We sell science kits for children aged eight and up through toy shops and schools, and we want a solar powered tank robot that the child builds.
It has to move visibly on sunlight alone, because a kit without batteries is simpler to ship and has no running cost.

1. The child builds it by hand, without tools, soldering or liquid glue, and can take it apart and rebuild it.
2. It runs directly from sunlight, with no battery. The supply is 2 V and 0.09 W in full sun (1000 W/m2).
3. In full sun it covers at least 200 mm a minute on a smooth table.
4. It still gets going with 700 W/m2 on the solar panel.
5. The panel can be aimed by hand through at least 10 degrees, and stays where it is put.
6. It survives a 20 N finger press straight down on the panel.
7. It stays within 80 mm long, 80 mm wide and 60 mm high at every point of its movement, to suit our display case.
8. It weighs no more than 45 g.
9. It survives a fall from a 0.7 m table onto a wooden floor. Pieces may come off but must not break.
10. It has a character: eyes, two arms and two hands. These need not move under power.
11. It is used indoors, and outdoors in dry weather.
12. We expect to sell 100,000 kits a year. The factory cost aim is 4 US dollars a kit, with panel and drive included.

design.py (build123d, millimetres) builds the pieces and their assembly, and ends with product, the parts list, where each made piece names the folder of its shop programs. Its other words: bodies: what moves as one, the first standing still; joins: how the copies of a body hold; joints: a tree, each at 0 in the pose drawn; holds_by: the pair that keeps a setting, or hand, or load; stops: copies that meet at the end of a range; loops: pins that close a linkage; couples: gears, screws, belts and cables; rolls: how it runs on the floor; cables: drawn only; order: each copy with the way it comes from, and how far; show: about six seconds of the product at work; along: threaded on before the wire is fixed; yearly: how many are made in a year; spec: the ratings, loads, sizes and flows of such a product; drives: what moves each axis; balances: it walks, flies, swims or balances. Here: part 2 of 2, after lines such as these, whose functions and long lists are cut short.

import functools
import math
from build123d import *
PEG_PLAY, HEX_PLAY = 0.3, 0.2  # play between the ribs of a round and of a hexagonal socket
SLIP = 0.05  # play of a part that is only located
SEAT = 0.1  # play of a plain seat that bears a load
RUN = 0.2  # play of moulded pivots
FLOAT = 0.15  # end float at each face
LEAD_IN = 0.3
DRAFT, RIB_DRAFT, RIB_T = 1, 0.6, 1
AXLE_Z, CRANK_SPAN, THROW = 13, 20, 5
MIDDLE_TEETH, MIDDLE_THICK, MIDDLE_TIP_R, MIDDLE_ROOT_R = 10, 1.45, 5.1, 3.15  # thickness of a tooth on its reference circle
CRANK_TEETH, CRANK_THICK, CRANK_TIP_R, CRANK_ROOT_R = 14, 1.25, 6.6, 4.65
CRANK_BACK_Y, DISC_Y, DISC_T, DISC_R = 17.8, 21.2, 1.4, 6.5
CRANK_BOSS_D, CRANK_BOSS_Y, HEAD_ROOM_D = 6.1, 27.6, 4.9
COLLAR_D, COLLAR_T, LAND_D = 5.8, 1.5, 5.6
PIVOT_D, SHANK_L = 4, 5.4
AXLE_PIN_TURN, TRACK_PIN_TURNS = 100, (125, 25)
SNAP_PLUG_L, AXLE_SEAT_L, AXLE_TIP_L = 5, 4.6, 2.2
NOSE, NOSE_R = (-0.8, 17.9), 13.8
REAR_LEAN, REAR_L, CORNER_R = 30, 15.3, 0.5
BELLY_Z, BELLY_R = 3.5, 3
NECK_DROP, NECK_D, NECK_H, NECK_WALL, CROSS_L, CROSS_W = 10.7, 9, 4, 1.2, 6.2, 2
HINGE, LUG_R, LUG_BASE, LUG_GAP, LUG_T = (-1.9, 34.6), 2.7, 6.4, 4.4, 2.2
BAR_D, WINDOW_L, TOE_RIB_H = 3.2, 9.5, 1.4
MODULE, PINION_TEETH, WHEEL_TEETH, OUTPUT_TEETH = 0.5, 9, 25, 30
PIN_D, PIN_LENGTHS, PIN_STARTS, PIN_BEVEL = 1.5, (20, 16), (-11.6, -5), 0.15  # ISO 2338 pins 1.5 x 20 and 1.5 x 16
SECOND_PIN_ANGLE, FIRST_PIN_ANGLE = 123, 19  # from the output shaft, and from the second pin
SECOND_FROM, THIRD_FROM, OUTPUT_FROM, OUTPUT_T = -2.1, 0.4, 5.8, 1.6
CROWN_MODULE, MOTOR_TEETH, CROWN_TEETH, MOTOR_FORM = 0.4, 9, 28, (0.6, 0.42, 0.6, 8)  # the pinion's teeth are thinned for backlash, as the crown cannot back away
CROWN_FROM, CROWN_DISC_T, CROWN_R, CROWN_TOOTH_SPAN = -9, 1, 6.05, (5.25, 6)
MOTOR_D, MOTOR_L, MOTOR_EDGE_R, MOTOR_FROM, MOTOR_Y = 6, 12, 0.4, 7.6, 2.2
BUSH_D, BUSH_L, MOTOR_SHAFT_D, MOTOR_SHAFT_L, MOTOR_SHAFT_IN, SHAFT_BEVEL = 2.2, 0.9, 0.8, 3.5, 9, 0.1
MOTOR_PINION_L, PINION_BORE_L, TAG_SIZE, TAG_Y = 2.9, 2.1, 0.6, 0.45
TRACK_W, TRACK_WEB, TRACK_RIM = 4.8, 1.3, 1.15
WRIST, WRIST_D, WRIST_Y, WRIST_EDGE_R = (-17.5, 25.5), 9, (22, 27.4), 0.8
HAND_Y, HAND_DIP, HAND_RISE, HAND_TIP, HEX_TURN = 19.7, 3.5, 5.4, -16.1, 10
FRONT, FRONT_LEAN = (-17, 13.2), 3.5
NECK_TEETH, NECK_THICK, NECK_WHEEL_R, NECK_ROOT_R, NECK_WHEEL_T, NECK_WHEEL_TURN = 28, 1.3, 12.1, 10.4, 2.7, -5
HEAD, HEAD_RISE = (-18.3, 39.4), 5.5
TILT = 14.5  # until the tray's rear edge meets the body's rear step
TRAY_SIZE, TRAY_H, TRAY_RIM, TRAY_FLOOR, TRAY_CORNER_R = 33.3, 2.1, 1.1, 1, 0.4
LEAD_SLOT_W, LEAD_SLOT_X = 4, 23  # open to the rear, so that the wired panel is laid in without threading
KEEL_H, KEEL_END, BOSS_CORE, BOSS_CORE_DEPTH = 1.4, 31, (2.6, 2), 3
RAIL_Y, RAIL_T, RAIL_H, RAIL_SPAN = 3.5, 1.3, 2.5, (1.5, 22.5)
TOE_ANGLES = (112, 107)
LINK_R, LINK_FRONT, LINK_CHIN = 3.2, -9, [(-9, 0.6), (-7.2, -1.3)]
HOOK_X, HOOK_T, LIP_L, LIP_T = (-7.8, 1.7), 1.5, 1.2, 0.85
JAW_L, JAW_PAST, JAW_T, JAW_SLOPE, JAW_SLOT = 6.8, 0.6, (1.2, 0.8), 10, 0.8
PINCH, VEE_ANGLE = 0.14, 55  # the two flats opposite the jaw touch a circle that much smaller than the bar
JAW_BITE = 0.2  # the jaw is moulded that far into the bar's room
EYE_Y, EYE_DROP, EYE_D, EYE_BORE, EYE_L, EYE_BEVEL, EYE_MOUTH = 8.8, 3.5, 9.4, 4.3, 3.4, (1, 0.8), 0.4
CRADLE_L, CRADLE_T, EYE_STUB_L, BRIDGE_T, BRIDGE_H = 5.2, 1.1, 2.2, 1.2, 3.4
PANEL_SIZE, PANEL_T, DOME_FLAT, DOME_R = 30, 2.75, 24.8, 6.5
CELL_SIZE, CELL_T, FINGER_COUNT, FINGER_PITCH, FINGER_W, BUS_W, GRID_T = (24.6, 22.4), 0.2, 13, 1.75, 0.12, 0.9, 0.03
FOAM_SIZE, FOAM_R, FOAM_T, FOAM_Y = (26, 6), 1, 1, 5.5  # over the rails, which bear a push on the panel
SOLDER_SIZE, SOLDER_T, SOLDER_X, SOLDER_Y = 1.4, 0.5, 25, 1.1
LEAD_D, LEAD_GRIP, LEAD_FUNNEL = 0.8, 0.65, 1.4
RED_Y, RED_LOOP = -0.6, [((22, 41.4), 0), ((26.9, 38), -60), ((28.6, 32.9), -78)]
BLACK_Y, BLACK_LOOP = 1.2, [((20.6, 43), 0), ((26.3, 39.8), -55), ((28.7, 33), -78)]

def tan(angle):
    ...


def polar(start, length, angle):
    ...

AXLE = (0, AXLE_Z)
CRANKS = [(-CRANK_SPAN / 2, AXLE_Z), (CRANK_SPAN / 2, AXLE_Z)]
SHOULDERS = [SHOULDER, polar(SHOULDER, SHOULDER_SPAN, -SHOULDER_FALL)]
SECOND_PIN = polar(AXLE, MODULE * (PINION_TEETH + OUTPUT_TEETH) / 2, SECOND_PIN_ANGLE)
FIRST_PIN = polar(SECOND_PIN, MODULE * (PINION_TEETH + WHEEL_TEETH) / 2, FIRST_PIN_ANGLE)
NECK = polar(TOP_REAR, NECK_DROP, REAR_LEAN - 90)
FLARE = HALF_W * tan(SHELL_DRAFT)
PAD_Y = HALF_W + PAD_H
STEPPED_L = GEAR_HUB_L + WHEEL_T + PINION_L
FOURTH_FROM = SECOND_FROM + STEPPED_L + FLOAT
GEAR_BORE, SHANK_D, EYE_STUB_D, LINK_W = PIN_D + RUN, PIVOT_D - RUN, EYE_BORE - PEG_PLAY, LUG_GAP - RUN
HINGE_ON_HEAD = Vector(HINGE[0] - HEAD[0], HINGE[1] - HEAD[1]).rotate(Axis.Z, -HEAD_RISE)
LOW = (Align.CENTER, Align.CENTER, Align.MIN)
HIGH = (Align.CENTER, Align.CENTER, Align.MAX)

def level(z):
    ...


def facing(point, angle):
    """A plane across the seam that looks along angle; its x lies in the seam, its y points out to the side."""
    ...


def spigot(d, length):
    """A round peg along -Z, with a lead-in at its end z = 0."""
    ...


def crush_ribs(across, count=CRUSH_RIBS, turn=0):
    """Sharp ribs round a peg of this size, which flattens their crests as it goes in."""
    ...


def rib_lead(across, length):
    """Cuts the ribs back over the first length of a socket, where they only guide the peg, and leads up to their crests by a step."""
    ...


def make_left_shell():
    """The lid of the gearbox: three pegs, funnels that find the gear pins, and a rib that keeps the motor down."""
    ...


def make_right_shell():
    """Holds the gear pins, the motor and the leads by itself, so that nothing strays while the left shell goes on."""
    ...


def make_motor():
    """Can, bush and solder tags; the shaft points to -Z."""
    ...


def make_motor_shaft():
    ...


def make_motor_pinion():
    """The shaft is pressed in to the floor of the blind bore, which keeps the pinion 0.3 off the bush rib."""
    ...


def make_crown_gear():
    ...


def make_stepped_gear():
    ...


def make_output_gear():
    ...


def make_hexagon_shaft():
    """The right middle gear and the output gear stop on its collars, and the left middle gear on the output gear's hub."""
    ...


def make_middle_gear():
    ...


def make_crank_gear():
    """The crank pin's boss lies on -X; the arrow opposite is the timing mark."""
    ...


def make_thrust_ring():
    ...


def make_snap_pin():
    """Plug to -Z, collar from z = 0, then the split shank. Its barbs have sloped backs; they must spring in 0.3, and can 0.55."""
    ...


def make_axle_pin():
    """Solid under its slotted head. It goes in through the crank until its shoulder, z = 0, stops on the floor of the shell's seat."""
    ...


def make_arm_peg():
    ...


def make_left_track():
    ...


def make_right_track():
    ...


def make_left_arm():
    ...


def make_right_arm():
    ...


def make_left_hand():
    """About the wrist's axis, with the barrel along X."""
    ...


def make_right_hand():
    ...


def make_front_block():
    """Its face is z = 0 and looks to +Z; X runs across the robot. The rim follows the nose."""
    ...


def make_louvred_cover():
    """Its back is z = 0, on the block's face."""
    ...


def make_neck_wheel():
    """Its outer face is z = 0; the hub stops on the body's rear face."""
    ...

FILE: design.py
def make_hinge_link():
    """A clip on the cross bar, about that bar and lying as the tray does. Two hooks pass through the tray's floor, and the toe rests on the nose.
    The bar lies in a vee and lifts the spring jaw, whose friction keeps the tilt."""
    toe = [(Vector(polar(NOSE, NOSE_R + FLARE, angle)) - Vector(HINGE)).rotate(Axis.Z, -HEAD_RISE) for angle in TOE_ANGLES]
    top, grip_r = -TRAY_H - HINGE_ON_HEAD.Y, (BAR_D - PINCH) / 2
    jaw, lip = Rot(0, 0, -JAW_SLOPE) * Pos(0, BAR_D / 2 - JAW_BITE), top + TRAY_FLOOR + SEAT
    with BuildPart() as link:
        with BuildSketch():
            Circle(LINK_R)
            Polygon((LINK_FRONT, top), *LINK_CHIN, (toe[0].X, LINK_CHIN[1][1] - JAW_SLOT / 2), *((p.X, p.Y) for p in toe), (0, -BAR_D / 2), (LINK_R, 0), (LINK_R, top), align=None)
            for x in HOOK_X:
                Polygon((x, top), (x + HOOK_T, top), (x + HOOK_T, lip + LIP_T), (x - LIP_L, lip + LIP_T), (x - LIP_L, lip + SEAT), (x - LIP_L + LEAD_IN, lip), (x, lip), align=None)

            # The vee for the bar, the room round the jaw, and the jaw
            Circle((BAR_D + RUN) / 2, mode=Mode.SUBTRACT)
            with Locations(*(Rot(0, 0, side * VEE_ANGLE - JAW_SLOPE) * Pos(0, -grip_r) for side in (1, -1))):
                Rectangle(BAR_D / 2, RUN, align=(Align.CENTER, Align.MAX))
            with Locations((HOOK_X[1], 0)):
                Rectangle(HOOK_X[1], top, align=(Align.MAX, Align.MIN), mode=Mode.SUBTRACT)
            with Locations(jaw):
                Rectangle(JAW_L, top, align=(Align.MAX, Align.MIN), mode=Mode.SUBTRACT)
            with Locations(jaw * Pos(-JAW_L / 2, -JAW_SLOT / 2)):
                SlotCenterToCenter(JAW_L - JAW_SLOT, JAW_SLOT, mode=Mode.SUBTRACT)
            with Locations(jaw):
                Polygon((-JAW_L, 0), (JAW_PAST, 0), (JAW_PAST, JAW_T[1]), (-JAW_L, JAW_T[0]), align=None)
        extrude(amount=LINK_W / 2, both=True)
    return link.part


def eye_boss_outline(r, top):
    """Round below the eyes' axes, straight above."""
    with BuildSketch() as outline:
        with Locations((EYE_Y, -EYE_DROP), (-EYE_Y, -EYE_DROP)):
            Circle(r)
            Rectangle(2 * r, 2 * r, align=(Align.CENTER, Align.MIN))
        with Locations((0, top)):
            Rectangle(4 * EYE_Y, 4 * r, align=(Align.CENTER, Align.MIN), mode=Mode.SUBTRACT)
    return outline.sketch


def make_tray():
    with BuildPart() as tray:
        with BuildSketch(level(-TRAY_H)):
            with Locations((TRAY_SIZE / 2, 0)):
                RectangleRounded(TRAY_SIZE, TRAY_SIZE, TRAY_CORNER_R)
        extrude(amount=TRAY_H, taper=DRAFT)
        with BuildSketch():
            with Locations((TRAY_SIZE / 2, 0)):
                Rectangle(TRAY_SIZE - 2 * TRAY_RIM, TRAY_SIZE - 2 * TRAY_RIM)
        extrude(amount=TRAY_FLOOR - TRAY_H, taper=DRAFT, mode=Mode.SUBTRACT)

        # Bosses and stubs for the eyes, cored from above
        extrude(Plane.YZ * eye_boss_outline(EYE_STUB_D / 2, -TRAY_H), CRADLE_L, dir=(1, 0, 0))
        with Locations(*(Pos(-EYE_STUB_L, y, -EYE_DROP) * Rot(0, -90, 0) for y in (EYE_Y, -EYE_Y))):
            add(spigot(EYE_STUB_D, EYE_STUB_L + TRAY_RIM / 2))
        with BuildSketch(level(TRAY_FLOOR - TRAY_H)):
            with Locations((CRADLE_L / 2, EYE_Y), (CRADLE_L / 2, -EYE_Y)):
                Rectangle(*BOSS_CORE)
        extrude(amount=-BOSS_CORE_DEPTH, taper=DRAFT, mode=Mode.SUBTRACT)

        # Keels that stiffen the floor
        with BuildSketch(level(-TRAY_H)):
            with Locations((KEEL_END, EYE_Y), (KEEL_END, -EYE_Y)):
                Rectangle(KEEL_END - CRADLE_L + RIB_T / 2, RIB_T, align=(Align.MAX, Align.CENTER))
        extrude(amount=-KEEL_H, taper=DRAFT)

        # Two rails. Their saddles ride on the lugs, which bear a push at either side and keep the tray from sliding off the link's hooks.
        with BuildSketch(level(-TRAY_H)):
            with Locations((RAIL_SPAN[0], RAIL_Y), (RAIL_SPAN[0], -RAIL_Y)):
                Rectangle(RAIL_SPAN[1] - RAIL_SPAN[0], RAIL_T, align=(Align.MIN, Align.CENTER))
        extrude(amount=-RAIL_H, taper=DRAFT)
        with BuildSketch(Plane.XZ):
            with Locations(HINGE_ON_HEAD):
                Circle(LUG_R + RUN)
        extrude(amount=RAIL_Y + RAIL_T, both=True, mode=Mode.SUBTRACT)

        # Slots for the hooks, with ribs that grip their stems, and for the leads
        with BuildSketch():
            for x in HOOK_X:
                with Locations((HINGE_ON_HEAD.X + x, 0)):
                    Rectangle(HOOK_T + LIP_L + RUN, LINK_W + PEG_PLAY, align=(Align.MIN, Align.CENTER))
                with Locations((HINGE_ON_HEAD.X + x + HOOK_T / 2, 0)):
                    add(crush_ribs(LINK_W, 2, 90), mode=Mode.SUBTRACT)
            with Locations((TRAY_SIZE, 0)):
                SlotOverall(2 * (TRAY_SIZE - LEAD_SLOT_X), LEAD_SLOT_W)
        extrude(amount=-TRAY_H, mode=Mode.SUBTRACT)
    return tray.part


def make_eyes():
    """Two rings that grip the tray's stubs, cradles that lie round its bosses, and the bridge between."""
    bore_r, top = EYE_BORE / 2, -TRAY_H - SLIP
    with BuildPart() as ring:
        with BuildSketch():
            Polygon((0, bore_r), (0, EYE_D / 2), (EYE_BEVEL[1] - EYE_L, EYE_D / 2 - EYE_L * tan(DRAFT)), (-EYE_L, EYE_D / 2 - EYE_BEVEL[0]), (-EYE_L, bore_r + EYE_MOUTH), (EYE_MOUTH - EYE_L, bore_r), align=None)
        revolve(axis=Axis.X)
        extrude(Plane.YZ * crush_ribs(EYE_STUB_D, turn=90), EYE_STUB_L, dir=(-1, 0, 0))
        with Locations(Rot(0, -90, 0)):
            add(rib_lead(EYE_STUB_D, LEAD_IN), mode=Mode.SUBTRACT)
    with BuildPart() as eyes:
        extrude(Plane.YZ * eye_boss_outline(bore_r + CRADLE_T, top), CRADLE_L, dir=(1, 0, 0), taper=RIB_DRAFT)
        with Locations((0, 0, top - FLOAT)):
            Box(BRIDGE_T, 2 * EYE_Y, BRIDGE_H, align=(Align.MIN, Align.CENTER, Align.MAX))
        extrude(Plane.YZ * eye_boss_outline(bore_r, top + SLIP), CRADLE_L, dir=(1, 0, 0), mode=Mode.SUBTRACT)
        with Locations((0, EYE_Y, -EYE_DROP), (0, -EYE_Y, -EYE_DROP)):
            add(ring.part)
    return eyes.part


def make_foam_pad():
    with BuildPart() as pad:
        with BuildSketch():
            RectangleRounded(*FOAM_SIZE, FOAM_R)
        extrude(amount=FOAM_T)
    return pad.part


def make_solar_panel():
    """The laminate under its epoxy dome, with two solder pads below."""
    with BuildPart() as panel:
        with Locations((0, 0, PANEL_T)):
            Box(DOME_FLAT + 2 * DOME_R, DOME_FLAT + 2 * DOME_R, 3 * DOME_R, align=HIGH)
        fillet(panel.edges(), DOME_R)
        Box(PANEL_SIZE, PANEL_SIZE, 2 * PANEL_T, align=LOW, mode=Mode.INTERSECT)
        with Locations((0, 0, PANEL_T)):
            Box(*CELL_SIZE, CELL_T, align=HIGH, mode=Mode.SUBTRACT)
        with Locations((SOLDER_X - TRAY_SIZE / 2, SOLDER_Y), (SOLDER_X - TRAY_SIZE / 2, -SOLDER_Y)):
            Box(SOLDER_SIZE, SOLDER_SIZE, SOLDER_T, align=HIGH)
    return panel.part


def make_solar_cell():
    with BuildPart() as cell:
        Box(*CELL_SIZE, CELL_T, align=HIGH)
    return cell.part


def make_collector():
    """The cell's metal fingers and bus bar."""
    with BuildPart() as grid:
        with BuildSketch():
            with GridLocations(0, FINGER_PITCH, 1, FINGER_COUNT):
                Rectangle(CELL_SIZE[0], FINGER_W)
            with Locations(((CELL_SIZE[0] - BUS_W) / 2, 0)):
                Rectangle(BUS_W, CELL_SIZE[1])
        extrude(amount=GRID_T)
    return grid.part


def gear_pin(length):
    with BuildPart() as pin:
        Cylinder(PIN_D / 2, length, align=LOW)
        chamfer(pin.edges().filter_by(GeomType.CIRCLE), PIN_BEVEL)
    return pin.part


def make_long_pin():
    return gear_pin(PIN_LENGTHS[0])


def make_short_pin():
    return gear_pin(PIN_LENGTHS[1])


# Placing
SIDE = Rot(90, 0, 0)


def left(point, y=0, turn=0):
    return SIDE * Location((*point, y), turn)


def right(point, y=0, turn=0):
    """The same piece, turned over for the right side."""
    return SIDE * Location((*point, -y), turn) * Rot(180, 0, 0)


def front_place():
    return Pos(FRONT[0], 0, FRONT[1]) * Rot(0, FRONT_LEAN, 0) * Plane(origin=(0, 0, 0), x_dir=(0, -1, 0), z_dir=(-1, 0, 0)).location


def in_mesh(turn, teeth, way, other_teeth):
    """The turn of a gear that lies in the direction way from one that is turned by turn."""
    return way + 180 + 180 / other_teeth + (way - turn) * teeth / other_teeth


FOURTH_TURN = in_mesh(0, OUTPUT_TEETH, SECOND_PIN_ANGLE, PINION_TEETH)
THIRD_TURN = in_mesh(FOURTH_TURN, WHEEL_TEETH, FIRST_PIN_ANGLE, PINION_TEETH)
SECOND_TURN = in_mesh(THIRD_TURN, WHEEL_TEETH, FIRST_PIN_ANGLE + 180, PINION_TEETH)
CROWN_TURN = in_mesh(SECOND_TURN, WHEEL_TEETH, FIRST_PIN_ANGLE, PINION_TEETH)
MOTOR_TURN = -90 + 180 / MOTOR_TEETH + CROWN_TURN * CROWN_TEETH / MOTOR_TEETH
CRANK_PINS = [(x - THROW, z) for x, z in CRANKS]
ON_MOTOR = SIDE * facing((*FIRST_PIN, -MOTOR_Y), 0).offset(MOTOR_FROM).location
ON_NECK = SIDE * facing(NECK, REAR_LEAN).offset(NECK_H).location
ON_HEAD = Pos(HEAD[0], 0, HEAD[1]) * Rot(0, -HEAD_RISE, 0)
ON_FLOOR = ON_HEAD * Pos(TRAY_SIZE / 2, 0, TRAY_FLOOR - TRAY_H)
TRACK_MID = CRANK_BOSS_Y + COLLAR_T + SHANK_L - FLOAT - TRACK_W / 2

if __name__ == "__main__":
    stepped, middle, crank = make_stepped_gear(), make_middle_gear(), make_crank_gear()
    axle_pin, snap_pin, arm_peg, ring, foam = make_axle_pin(), make_snap_pin(), make_arm_peg(), make_thrust_ring(), make_foam_pad()
    assembly = Compound(children=[
        SIDE * make_right_shell(),  # Right shell-1
        SIDE * make_left_shell(),  # Left shell-1
        left(FIRST_PIN, PIN_STARTS[0]) * make_long_pin(),  # Long pin-1
        left(SECOND_PIN, PIN_STARTS[1]) * make_short_pin(),  # Short pin-1
        ON_MOTOR * make_motor(),  # Motor-1
        ON_MOTOR * make_motor_shaft(),  # Motor shaft-1
        ON_MOTOR * Location((0, 0, PINION_BORE_L - MOTOR_PINION_L - MOTOR_SHAFT_L), MOTOR_TURN) * make_motor_pinion(),  # Motor pinion-1
        left(FIRST_PIN, CROWN_FROM, CROWN_TURN) * make_crown_gear(),  # Crown gear-1
        left(SECOND_PIN, SECOND_FROM, SECOND_TURN) * stepped,  # Stepped gear-1
        left(FIRST_PIN, THIRD_FROM, THIRD_TURN) * stepped,  # Stepped gear-2
        left(SECOND_PIN, FOURTH_FROM, FOURTH_TURN) * stepped,  # Stepped gear-3
        left(AXLE, OUTPUT_FROM) * make_output_gear(),  # Output gear-1
        left(AXLE) * make_hexagon_shaft(),  # Hexagon shaft-1
        *[side(AXLE) * middle for side in (left, right)],  # Middle gear
        *[side(axle) * crank for side in (left, right) for axle in CRANKS],  # Crank gear
        *[side(axle, PAD_Y - AXLE_SEAT_L, AXLE_PIN_TURN) * axle_pin for side in (left, right) for axle in CRANKS],  # Axle pin
        *[side(pin, CRANK_BOSS_Y, turn) * snap_pin for side in (left, right) for pin, turn in zip(CRANK_PINS, TRACK_PIN_TURNS)],  # Snap pin
        *[side(CRANKS[1], PAD_Y + FLOAT) * ring for side in (left, right)],  # Thrust ring
        left(CRANK_PINS[0], TRACK_MID) * make_left_track(),  # Left track-1
        left(CRANK_PINS[0], -TRACK_MID) * make_right_track(),  # Right track-1
        *[side(shoulder, PAD_Y) * arm_peg for side in (left, right) for shoulder in SHOULDERS],  # Arm peg
        SIDE * make_left_arm(),  # Left arm-1
        SIDE * make_right_arm(),  # Right arm-1
        left(WRIST, 0, HAND_DIP) * make_left_hand(),  # Left hand-1
        left(WRIST, 0, HAND_DIP) * make_right_hand(),  # Right hand-1
        front_place() * make_front_block(),  # Front block-1
        front_place() * make_louvred_cover(),  # Louvred cover-1
        ON_NECK * Rot(0, 0, NECK_WHEEL_TURN) * make_neck_wheel(),  # Neck wheel-1
        left(HINGE, 0, HEAD_RISE) * make_hinge_link(),  # Hinge link-1
        ON_HEAD * make_tray(),  # Tray-1
        ON_HEAD * make_eyes(),  # Eyes-1
        *[ON_FLOOR * Pos(0, y) * foam for y in (-FOAM_Y, FOAM_Y)],  # Foam pad
        ON_FLOOR * Pos(0, 0, FOAM_T) * make_solar_panel(),  # Solar panel-1
        ON_FLOOR * Pos(0, 0, FOAM_T + PANEL_T) * make_solar_cell(),  # Solar cell-1
        ON_FLOOR * Pos(0, 0, FOAM_T + PANEL_T) * make_collector(),  # Collector-1
    ])


def place(point, y=0):
    return [point[0], y, point[1]]


def made(name, material, finish):
    return {name: {"folder": name.lower().replace(" ", "_"), "material": material, "finish": finish}}


def hinge(name, point, y, on="body"):
    return {"name": name, "type": "hinge", "on": on, "moves": name, "at": place(point, y), "axis": ACROSS}


def lead(colour, side, y, loop):
    """From a solder pad along the tray's slot, up in a slack loop, through the grip in the neck, and in an easy bend to a tag on the motor."""
    def on_head(x, z):
        return list((ON_HEAD * Pos(x, side * SOLDER_Y, z)).position)

    pad_z, rearward = TRAY_FLOOR - TRAY_H + FOAM_T - SOLDER_T, place(polar((0, 0), 1, HEAD_RISE))
    deep, inward = MOTOR_Y + side * TAG_Y, place(polar((0, 0), -1, REAR_LEAN))
    return {"d": LEAD_D, "finish": f"{colour} plastic", "through": [
        ["head", on_head(SOLDER_X, pad_z - LEAD_D / 4), place(polar((0, 0), 1, -HEAD_RISE))],
        ["head", on_head(TRAY_SIZE - TRAY_RIM, -TRAY_H + LEAD_D / 2), rearward],
        *[["body", place(point, y), place(polar((0, 0), 1, way))] for point, way in loop],
        ["body", place(polar(NECK, NECK_H, REAR_LEAN), deep), inward],
        ["body", place(polar(NECK, NECK_H - NECK_WALL, REAR_LEAN), deep), inward],
        ["body", place(polar(FIRST_PIN, MOTOR_FROM + MOTOR_L + TAG_SIZE / 2, 0), deep), [-1, 0, 0]],
    ]}


ACROSS, TO_LEFT, TO_RIGHT = [0, -1, 0], [0, -1, 0], [0, 1, 0]
ABS, ACETAL = "ABS", "acetal (POM)"
ORANGE, BLACK, PALE, WHITE, GREY, DARK = "#f5822a plastic", "#2b2728 plastic", "#d9dbd3 plastic", "#efefea plastic", "#7c7f80 plastic", "#55585a plastic"
MOTOR = f"coreless DC motor 6x12, 2 V 45 mA, 10500 rpm, with {MOTOR_TEETH}-tooth acetal pinion of module {CROWN_MODULE} pressed on"
PANEL = "epoxy solar panel 30x30, 2 V 45 mA"
CRANK_NAMES = ["left front crank", "left rear crank", "right front crank", "right rear crank"]
MOTOR_WAY = [1, 0, 0]
NECK_WAY = place(polar((0, 0), 1, REAR_LEAN))
FRONT_WAY = place(polar((0, 0), 1, 180 - FRONT_LEAN))
HEAD_UP = place(polar((0, 0), 1, 90 + HEAD_RISE))
HEAD_AHEAD = place(polar((0, 0), 1, 180 + HEAD_RISE))
MOTOR_RPM = 10500
REDUCTION = CROWN_TEETH / MOTOR_TEETH * (WHEEL_TEETH / PINION_TEETH) ** 3 * OUTPUT_TEETH / PINION_TEETH
OUTPUT_SPEED = MOTOR_RPM * 6 / REDUCTION  # degrees a second
CRANK_TURN = 360 * CRANK_TEETH / MIDDLE_TEETH  # of the output shaft, for one step
STEP_SECONDS = CRANK_TURN / OUTPUT_SPEED
STRIDE = 2 * math.sqrt(THROW**2 - (BELLY_Z - FLARE) ** 2)

product = {
    "name": "Solar tank robot",
    "yearly": 100000,
    "pieces": {
        **made("Right shell", ABS, ORANGE), **made("Left shell", ABS, ORANGE), **made("Tray", ABS, ORANGE), **made("Hexagon shaft", ABS, ORANGE),
        **made("Crown gear", ACETAL, WHITE), **made("Stepped gear", ACETAL, WHITE), **made("Output gear", ACETAL, WHITE),
        **made("Middle gear", ACETAL, WHITE), **made("Crank gear", ACETAL, WHITE),
        **made("Axle pin", ACETAL, GREY), **made("Snap pin", ACETAL, GREY), **made("Arm peg", ACETAL, GREY), **made("Hinge link", ACETAL, GREY),
        **made("Left track", ABS, BLACK), **made("Right track", ABS, BLACK), **made("Left arm", ABS, BLACK), **made("Right arm", ABS, BLACK),
        **made("Eyes", ABS, BLACK), **made("Thrust ring", ABS, BLACK),
        **made("Left hand", ABS, PALE), **made("Right hand", ABS, PALE), **made("Louvred cover", ABS, PALE), **made("Neck wheel", ABS, PALE),
        **made("Front block", ABS, DARK), **made("Foam pad", "foam", "white foam"),
        "Long pin": {"bought": "ISO2338 1.5x20"},
        "Short pin": {"bought": "ISO2338 1.5x16"},
        "Motor": {"bought": MOTOR, "material": "steel", "finish": "nickel", "grams": 1.5},
        "Motor shaft": {"bought": MOTOR, "material": "steel", "finish": "steel", "grams": 0.05},
        "Motor pinion": {"bought": MOTOR, "material": ACETAL, "finish": WHITE, "grams": 0.04},
        "Solar panel": {"bought": PANEL, "material": "epoxy", "finish": "#0c0c0e plastic", "grams": 3.6},
        "Solar cell": {"bought": PANEL, "material": "silicon", "finish": "#14163c plastic", "grams": 0.25},
        "Collector": {"bought": PANEL, "material": "silver", "finish": "silver", "grams": 0.01},
    },
    "bodies": {
        "body": ["Right shell-1"],
        "rotor": ["Motor shaft-1", "Motor pinion-1"],
        "crown gear": ["Crown gear-1"],
        "second gear": ["Stepped gear-1"],
        "third gear": ["Stepped gear-2"],
        "fourth gear": ["Stepped gear-3"],
        "output": ["Hexagon shaft-1", "Output gear-1", "Middle gear-1", "Middle gear-2"],
        **{name: [f"Crank gear-{k}", f"Snap pin-{k}"] for k, name in enumerate(CRANK_NAMES, 1)},
        "left track": ["Left track-1"],
        "right track": ["Right track-1"],
        "head": ["Hinge link-1", "Tray-1", "Eyes-1", "Foam pad-1", "Foam pad-2", "Solar panel-1", "Solar cell-1", "Collector-1"],
    },
    # Each press but the motor pinion's, which is bought pressed on, is a plug-in joint on crush ribs, made and undone by hand: 11 N a peg, about 35 N to close the shells.
    # The hexagons let the hands be set in steps of 60 degrees.
    "joins": [
        ["Left shell-1", "Right shell-1", "press"], ["Long pin-1", "Right shell-1", "press"], ["Short pin-1", "Right shell-1", "press"],
        ["Motor-1", "Right shell-1", "press"], ["Motor pinion-1", "Motor shaft-1", "press"],
        *[[gear, "Hexagon shaft-1", "press"] for gear in ("Output gear-1", "Middle gear-1", "Middle gear-2")],
        *[[f"{piece}-{k}", "Left shell-1" if k < 3 else "Right shell-1", "press"] for piece in ("Axle pin", "Arm peg") for k in range(1, 5)],
        *[[f"Snap pin-{k}", f"Crank gear-{k}", "press"] for k in range(1, 5)],
        *[[f"Arm peg-{k}", "Left arm-1" if k < 3 else "Right arm-1", "press"] for k in range(1, 5)],
        ["Left hand-1", "Left arm-1", "press"], ["Right hand-1", "Right arm-1", "press"],
        *[[piece, shell, "press"] for piece in ("Front block-1", "Neck wheel-1") for shell in ("Left shell-1", "Right shell-1")],
        ["Louvred cover-1", "Front block-1", "press"], ["Tray-1", "Hinge link-1", "press"], ["Eyes-1", "Tray-1", "press"],
        *[[f"Foam pad-{k}", piece, "glue"] for k in (1, 2) for piece in ("Tray-1", "Solar panel-1")],
        *[[f"Snap pin-{k}", "Left track-1" if k < 3 else "Right track-1", "snap"] for k in range(1, 5)],
        ["Solar cell-1", "Solar panel-1", "glue"], ["Collector-1", "Solar cell-1", "glue"],  # bought as one: the grid is fired on, the cell cast in epoxy
    ],
    "joints": [
        hinge("output", AXLE, 0),
        hinge("fourth gear", SECOND_PIN, -FOURTH_FROM - STEPPED_L / 2),
        hinge("third gear", FIRST_PIN, -THIRD_FROM - STEPPED_L / 2),
        hinge("second gear", SECOND_PIN, -SECOND_FROM - STEPPED_L / 2),
        hinge("crown gear", FIRST_PIN, -CROWN_FROM / 2),
        {**hinge("rotor", polar(FIRST_PIN, MOTOR_FROM, 0), MOTOR_Y), "axis": MOTOR_WAY},
        *[hinge(name, CRANKS[k % 2], -DISC_Y if k < 2 else DISC_Y) for k, name in enumerate(CRANK_NAMES)],
        hinge("left track", CRANK_PINS[0], -TRACK_MID, on="left front crank"),
        hinge("right track", CRANK_PINS[0], TRACK_MID, on="right front crank"),
        {**hinge("head", HINGE, 0), "range": [-TILT, 0], "holds_by": ["Hinge link-1", "Left shell-1"]},
    ],
    "stops": [{"joint": "head", "at": 0, "between": ["Hinge link-1", "Left shell-1"]}, {"joint": "head", "at": -TILT, "between": ["Tray-1", "Left shell-1"]}],
    "loops": [
        {"between": ["left track", "left rear crank"], "at": place(CRANK_PINS[1], -TRACK_MID), "axis": ACROSS},
        {"between": ["right track", "right rear crank"], "at": place(CRANK_PINS[1], TRACK_MID), "axis": ACROSS},
    ],
    "couples": [
        {"follows": "fourth gear", "drive": "output", "ratio": -OUTPUT_TEETH / PINION_TEETH, "between": ["Stepped gear-3", "Output gear-1"]},
        {"follows": "third gear", "drive": "fourth gear", "ratio": -WHEEL_TEETH / PINION_TEETH, "between": ["Stepped gear-2", "Stepped gear-3"]},
        {"follows": "second gear", "drive": "third gear", "ratio": -WHEEL_TEETH / PINION_TEETH, "between": ["Stepped gear-1", "Stepped gear-2"]},
        {"follows": "crown gear", "drive": "second gear", "ratio": -WHEEL_TEETH / PINION_TEETH, "between": ["Crown gear-1", "Stepped gear-1"]},
        {"follows": "rotor", "drive": "crown gear", "ratio": CROWN_TEETH / MOTOR_TEETH, "between": ["Motor pinion-1", "Crown gear-1"]},
        *[{"follows": name, "drive": "output", "ratio": -MIDDLE_TEETH / CRANK_TEETH, "between": [f"Crank gear-{k + 1}", f"Middle gear-{k // 2 + 1}"]} for k, name in enumerate(CRANK_NAMES)],
    ],
    # The motor gives 1.4 mN m an ampere above 20 mA: 0.035 mN m at 45 mA and 10500 rpm, 0.042 stalled on the panel's 50 mA; through 222:1 at 55%.
    # The two gear pins get only a light oil for plastics (50 cSt at most), as grease would brake the crown gear.
    # Teeth, journals and pivots get silicone grease as they go in. Lifting the body then takes 1.5 mN m at the output, or 29 mA:
    # it walks from 580 W/m2 on the panel (690 run dry). So lightly loaded, full sun turns the motor at 13000 rpm: 42 steps a minute.
    "drives": [{"joint": "output", "by": ["Motor-1", "Motor shaft-1"], "rated": 0.0042, "peak": 0.0051, "speed": round(OUTPUT_SPEED)}],
    # One rail: the panel gives 2 V and 45 mA in full sun, and feeds the motor directly, red to plus and black to minus.
    # Each 0.8 mm lead (AWG 30) bears ten times the panel's short-circuit current, so it needs no fuse. There is no driver, brake or sensor: shade stops it.
    "cables": [lead("red", -1, RED_Y, RED_LOOP), lead("black", 1, BLACK_Y, BLACK_LOOP)],

    # Motor and panel are bought soldered together, and nothing is threaded: the leads are laid sideways in the tray's slot, the neck's grip and the neck wheel's slit.
    # The head goes on its bar just before the motor goes in its cradle, so neither hangs by the leads.
    "order": [
        {"put": ["Right shell-1"]},
        {"put": ["Long pin-1", "Short pin-1"], "from": TO_LEFT, "travel": 25},
        {"put": ["Crown gear-1"], "from": TO_LEFT, "travel": 25},
        {"put": ["Middle gear-2"], "from": TO_RIGHT, "travel": 15},
        {"group": "head", "steps": [
            {"put": ["Tray-1"]},
            {"put": ["Hinge link-1"], "path": [[-LIP_L * v - FLOAT * v for v in HEAD_AHEAD], [-8 * v for v in HEAD_UP]]},
            {"put": ["Eyes-1"], "from": HEAD_AHEAD, "travel": 10},
            {"put": ["Foam pad-1", "Foam pad-2"], "from": HEAD_UP, "travel": 8},
            {"put": ["Solar panel-1", "Solar cell-1", "Collector-1"], "from": HEAD_UP, "travel": 8}]},
        {"put": ["@head"], "from": TO_LEFT, "travel": 35},
        {"put": ["Motor-1", "Motor shaft-1", "Motor pinion-1"], "from": TO_LEFT, "travel": 25},
        *[{"put": [f"Stepped gear-{k}"], "from": TO_LEFT, "travel": 25} for k in (1, 2, 3)],
        {"group": "shaft", "steps": [{"put": ["Hexagon shaft-1"]}, {"put": ["Output gear-1"], "from": TO_LEFT, "travel": 20}]},
        {"put": ["@shaft"], "from": TO_LEFT, "travel": 40},
        {"put": ["Left shell-1"], "from": TO_LEFT, "travel": 30},
        {"put": ["Middle gear-1"], "from": TO_LEFT, "travel": 15},
        *[{"put": [f"{piece}-{k}" for k in numbers], "from": way, "travel": 20}
          for way, sets in ((TO_LEFT, [("Thrust ring", (1,)), ("Crank gear", (1, 2)), ("Axle pin", (1, 2)), ("Snap pin", (1, 2)), ("Left track", (1,)), ("Arm peg", (1, 2))]),
                            (TO_RIGHT, [("Thrust ring", (2,)), ("Crank gear", (3, 4)), ("Axle pin", (3, 4)), ("Snap pin", (3, 4)), ("Right track", (1,)), ("Arm peg", (3, 4))]))
          for piece, numbers in sets],
        {"group": "left arm", "steps": [{"put": ["Left arm-1"]}, {"put": ["Left hand-1"], "from": TO_RIGHT, "travel": 12}]},
        {"put": ["@left arm"], "from": TO_LEFT, "travel": 25},
        {"group": "right arm", "steps": [{"put": ["Right arm-1"]}, {"put": ["Right hand-1"], "from": TO_LEFT, "travel": 12}]},
        {"put": ["@right arm"], "from": TO_RIGHT, "travel": 25},
        {"put": ["Front block-1"], "from": FRONT_WAY, "travel": 25},
        {"put": ["Louvred cover-1"], "from": FRONT_WAY, "travel": 25},
        {"put": ["Neck wheel-1"], "from": NECK_WAY, "travel": 15},
    ],
    "show": [
        {"move": {"head": -TILT}, "seconds": 0.8},
        *[{"move": {"output": -(step + part) * CRANK_TURN, "roll": step * STRIDE + gain}, "seconds": STEP_SECONDS / 2, "steady": True}
          for step in range(3) for part, gain in ((0.5, 2 * THROW), (1, STRIDE))],
        {"move": {"head": 0}, "seconds": 0.8},
    ],
    "balances": True,
    "rolls": {"along": [-1, 0, 0], "wheels": []},
    "spec": {"grams": 35, "volts": 2, "watts": 0.09, "loads": [{"on": "Solar panel-1", "newtons": 20, "way": [0, 0, -1]}]},  # a finger on the panel
}
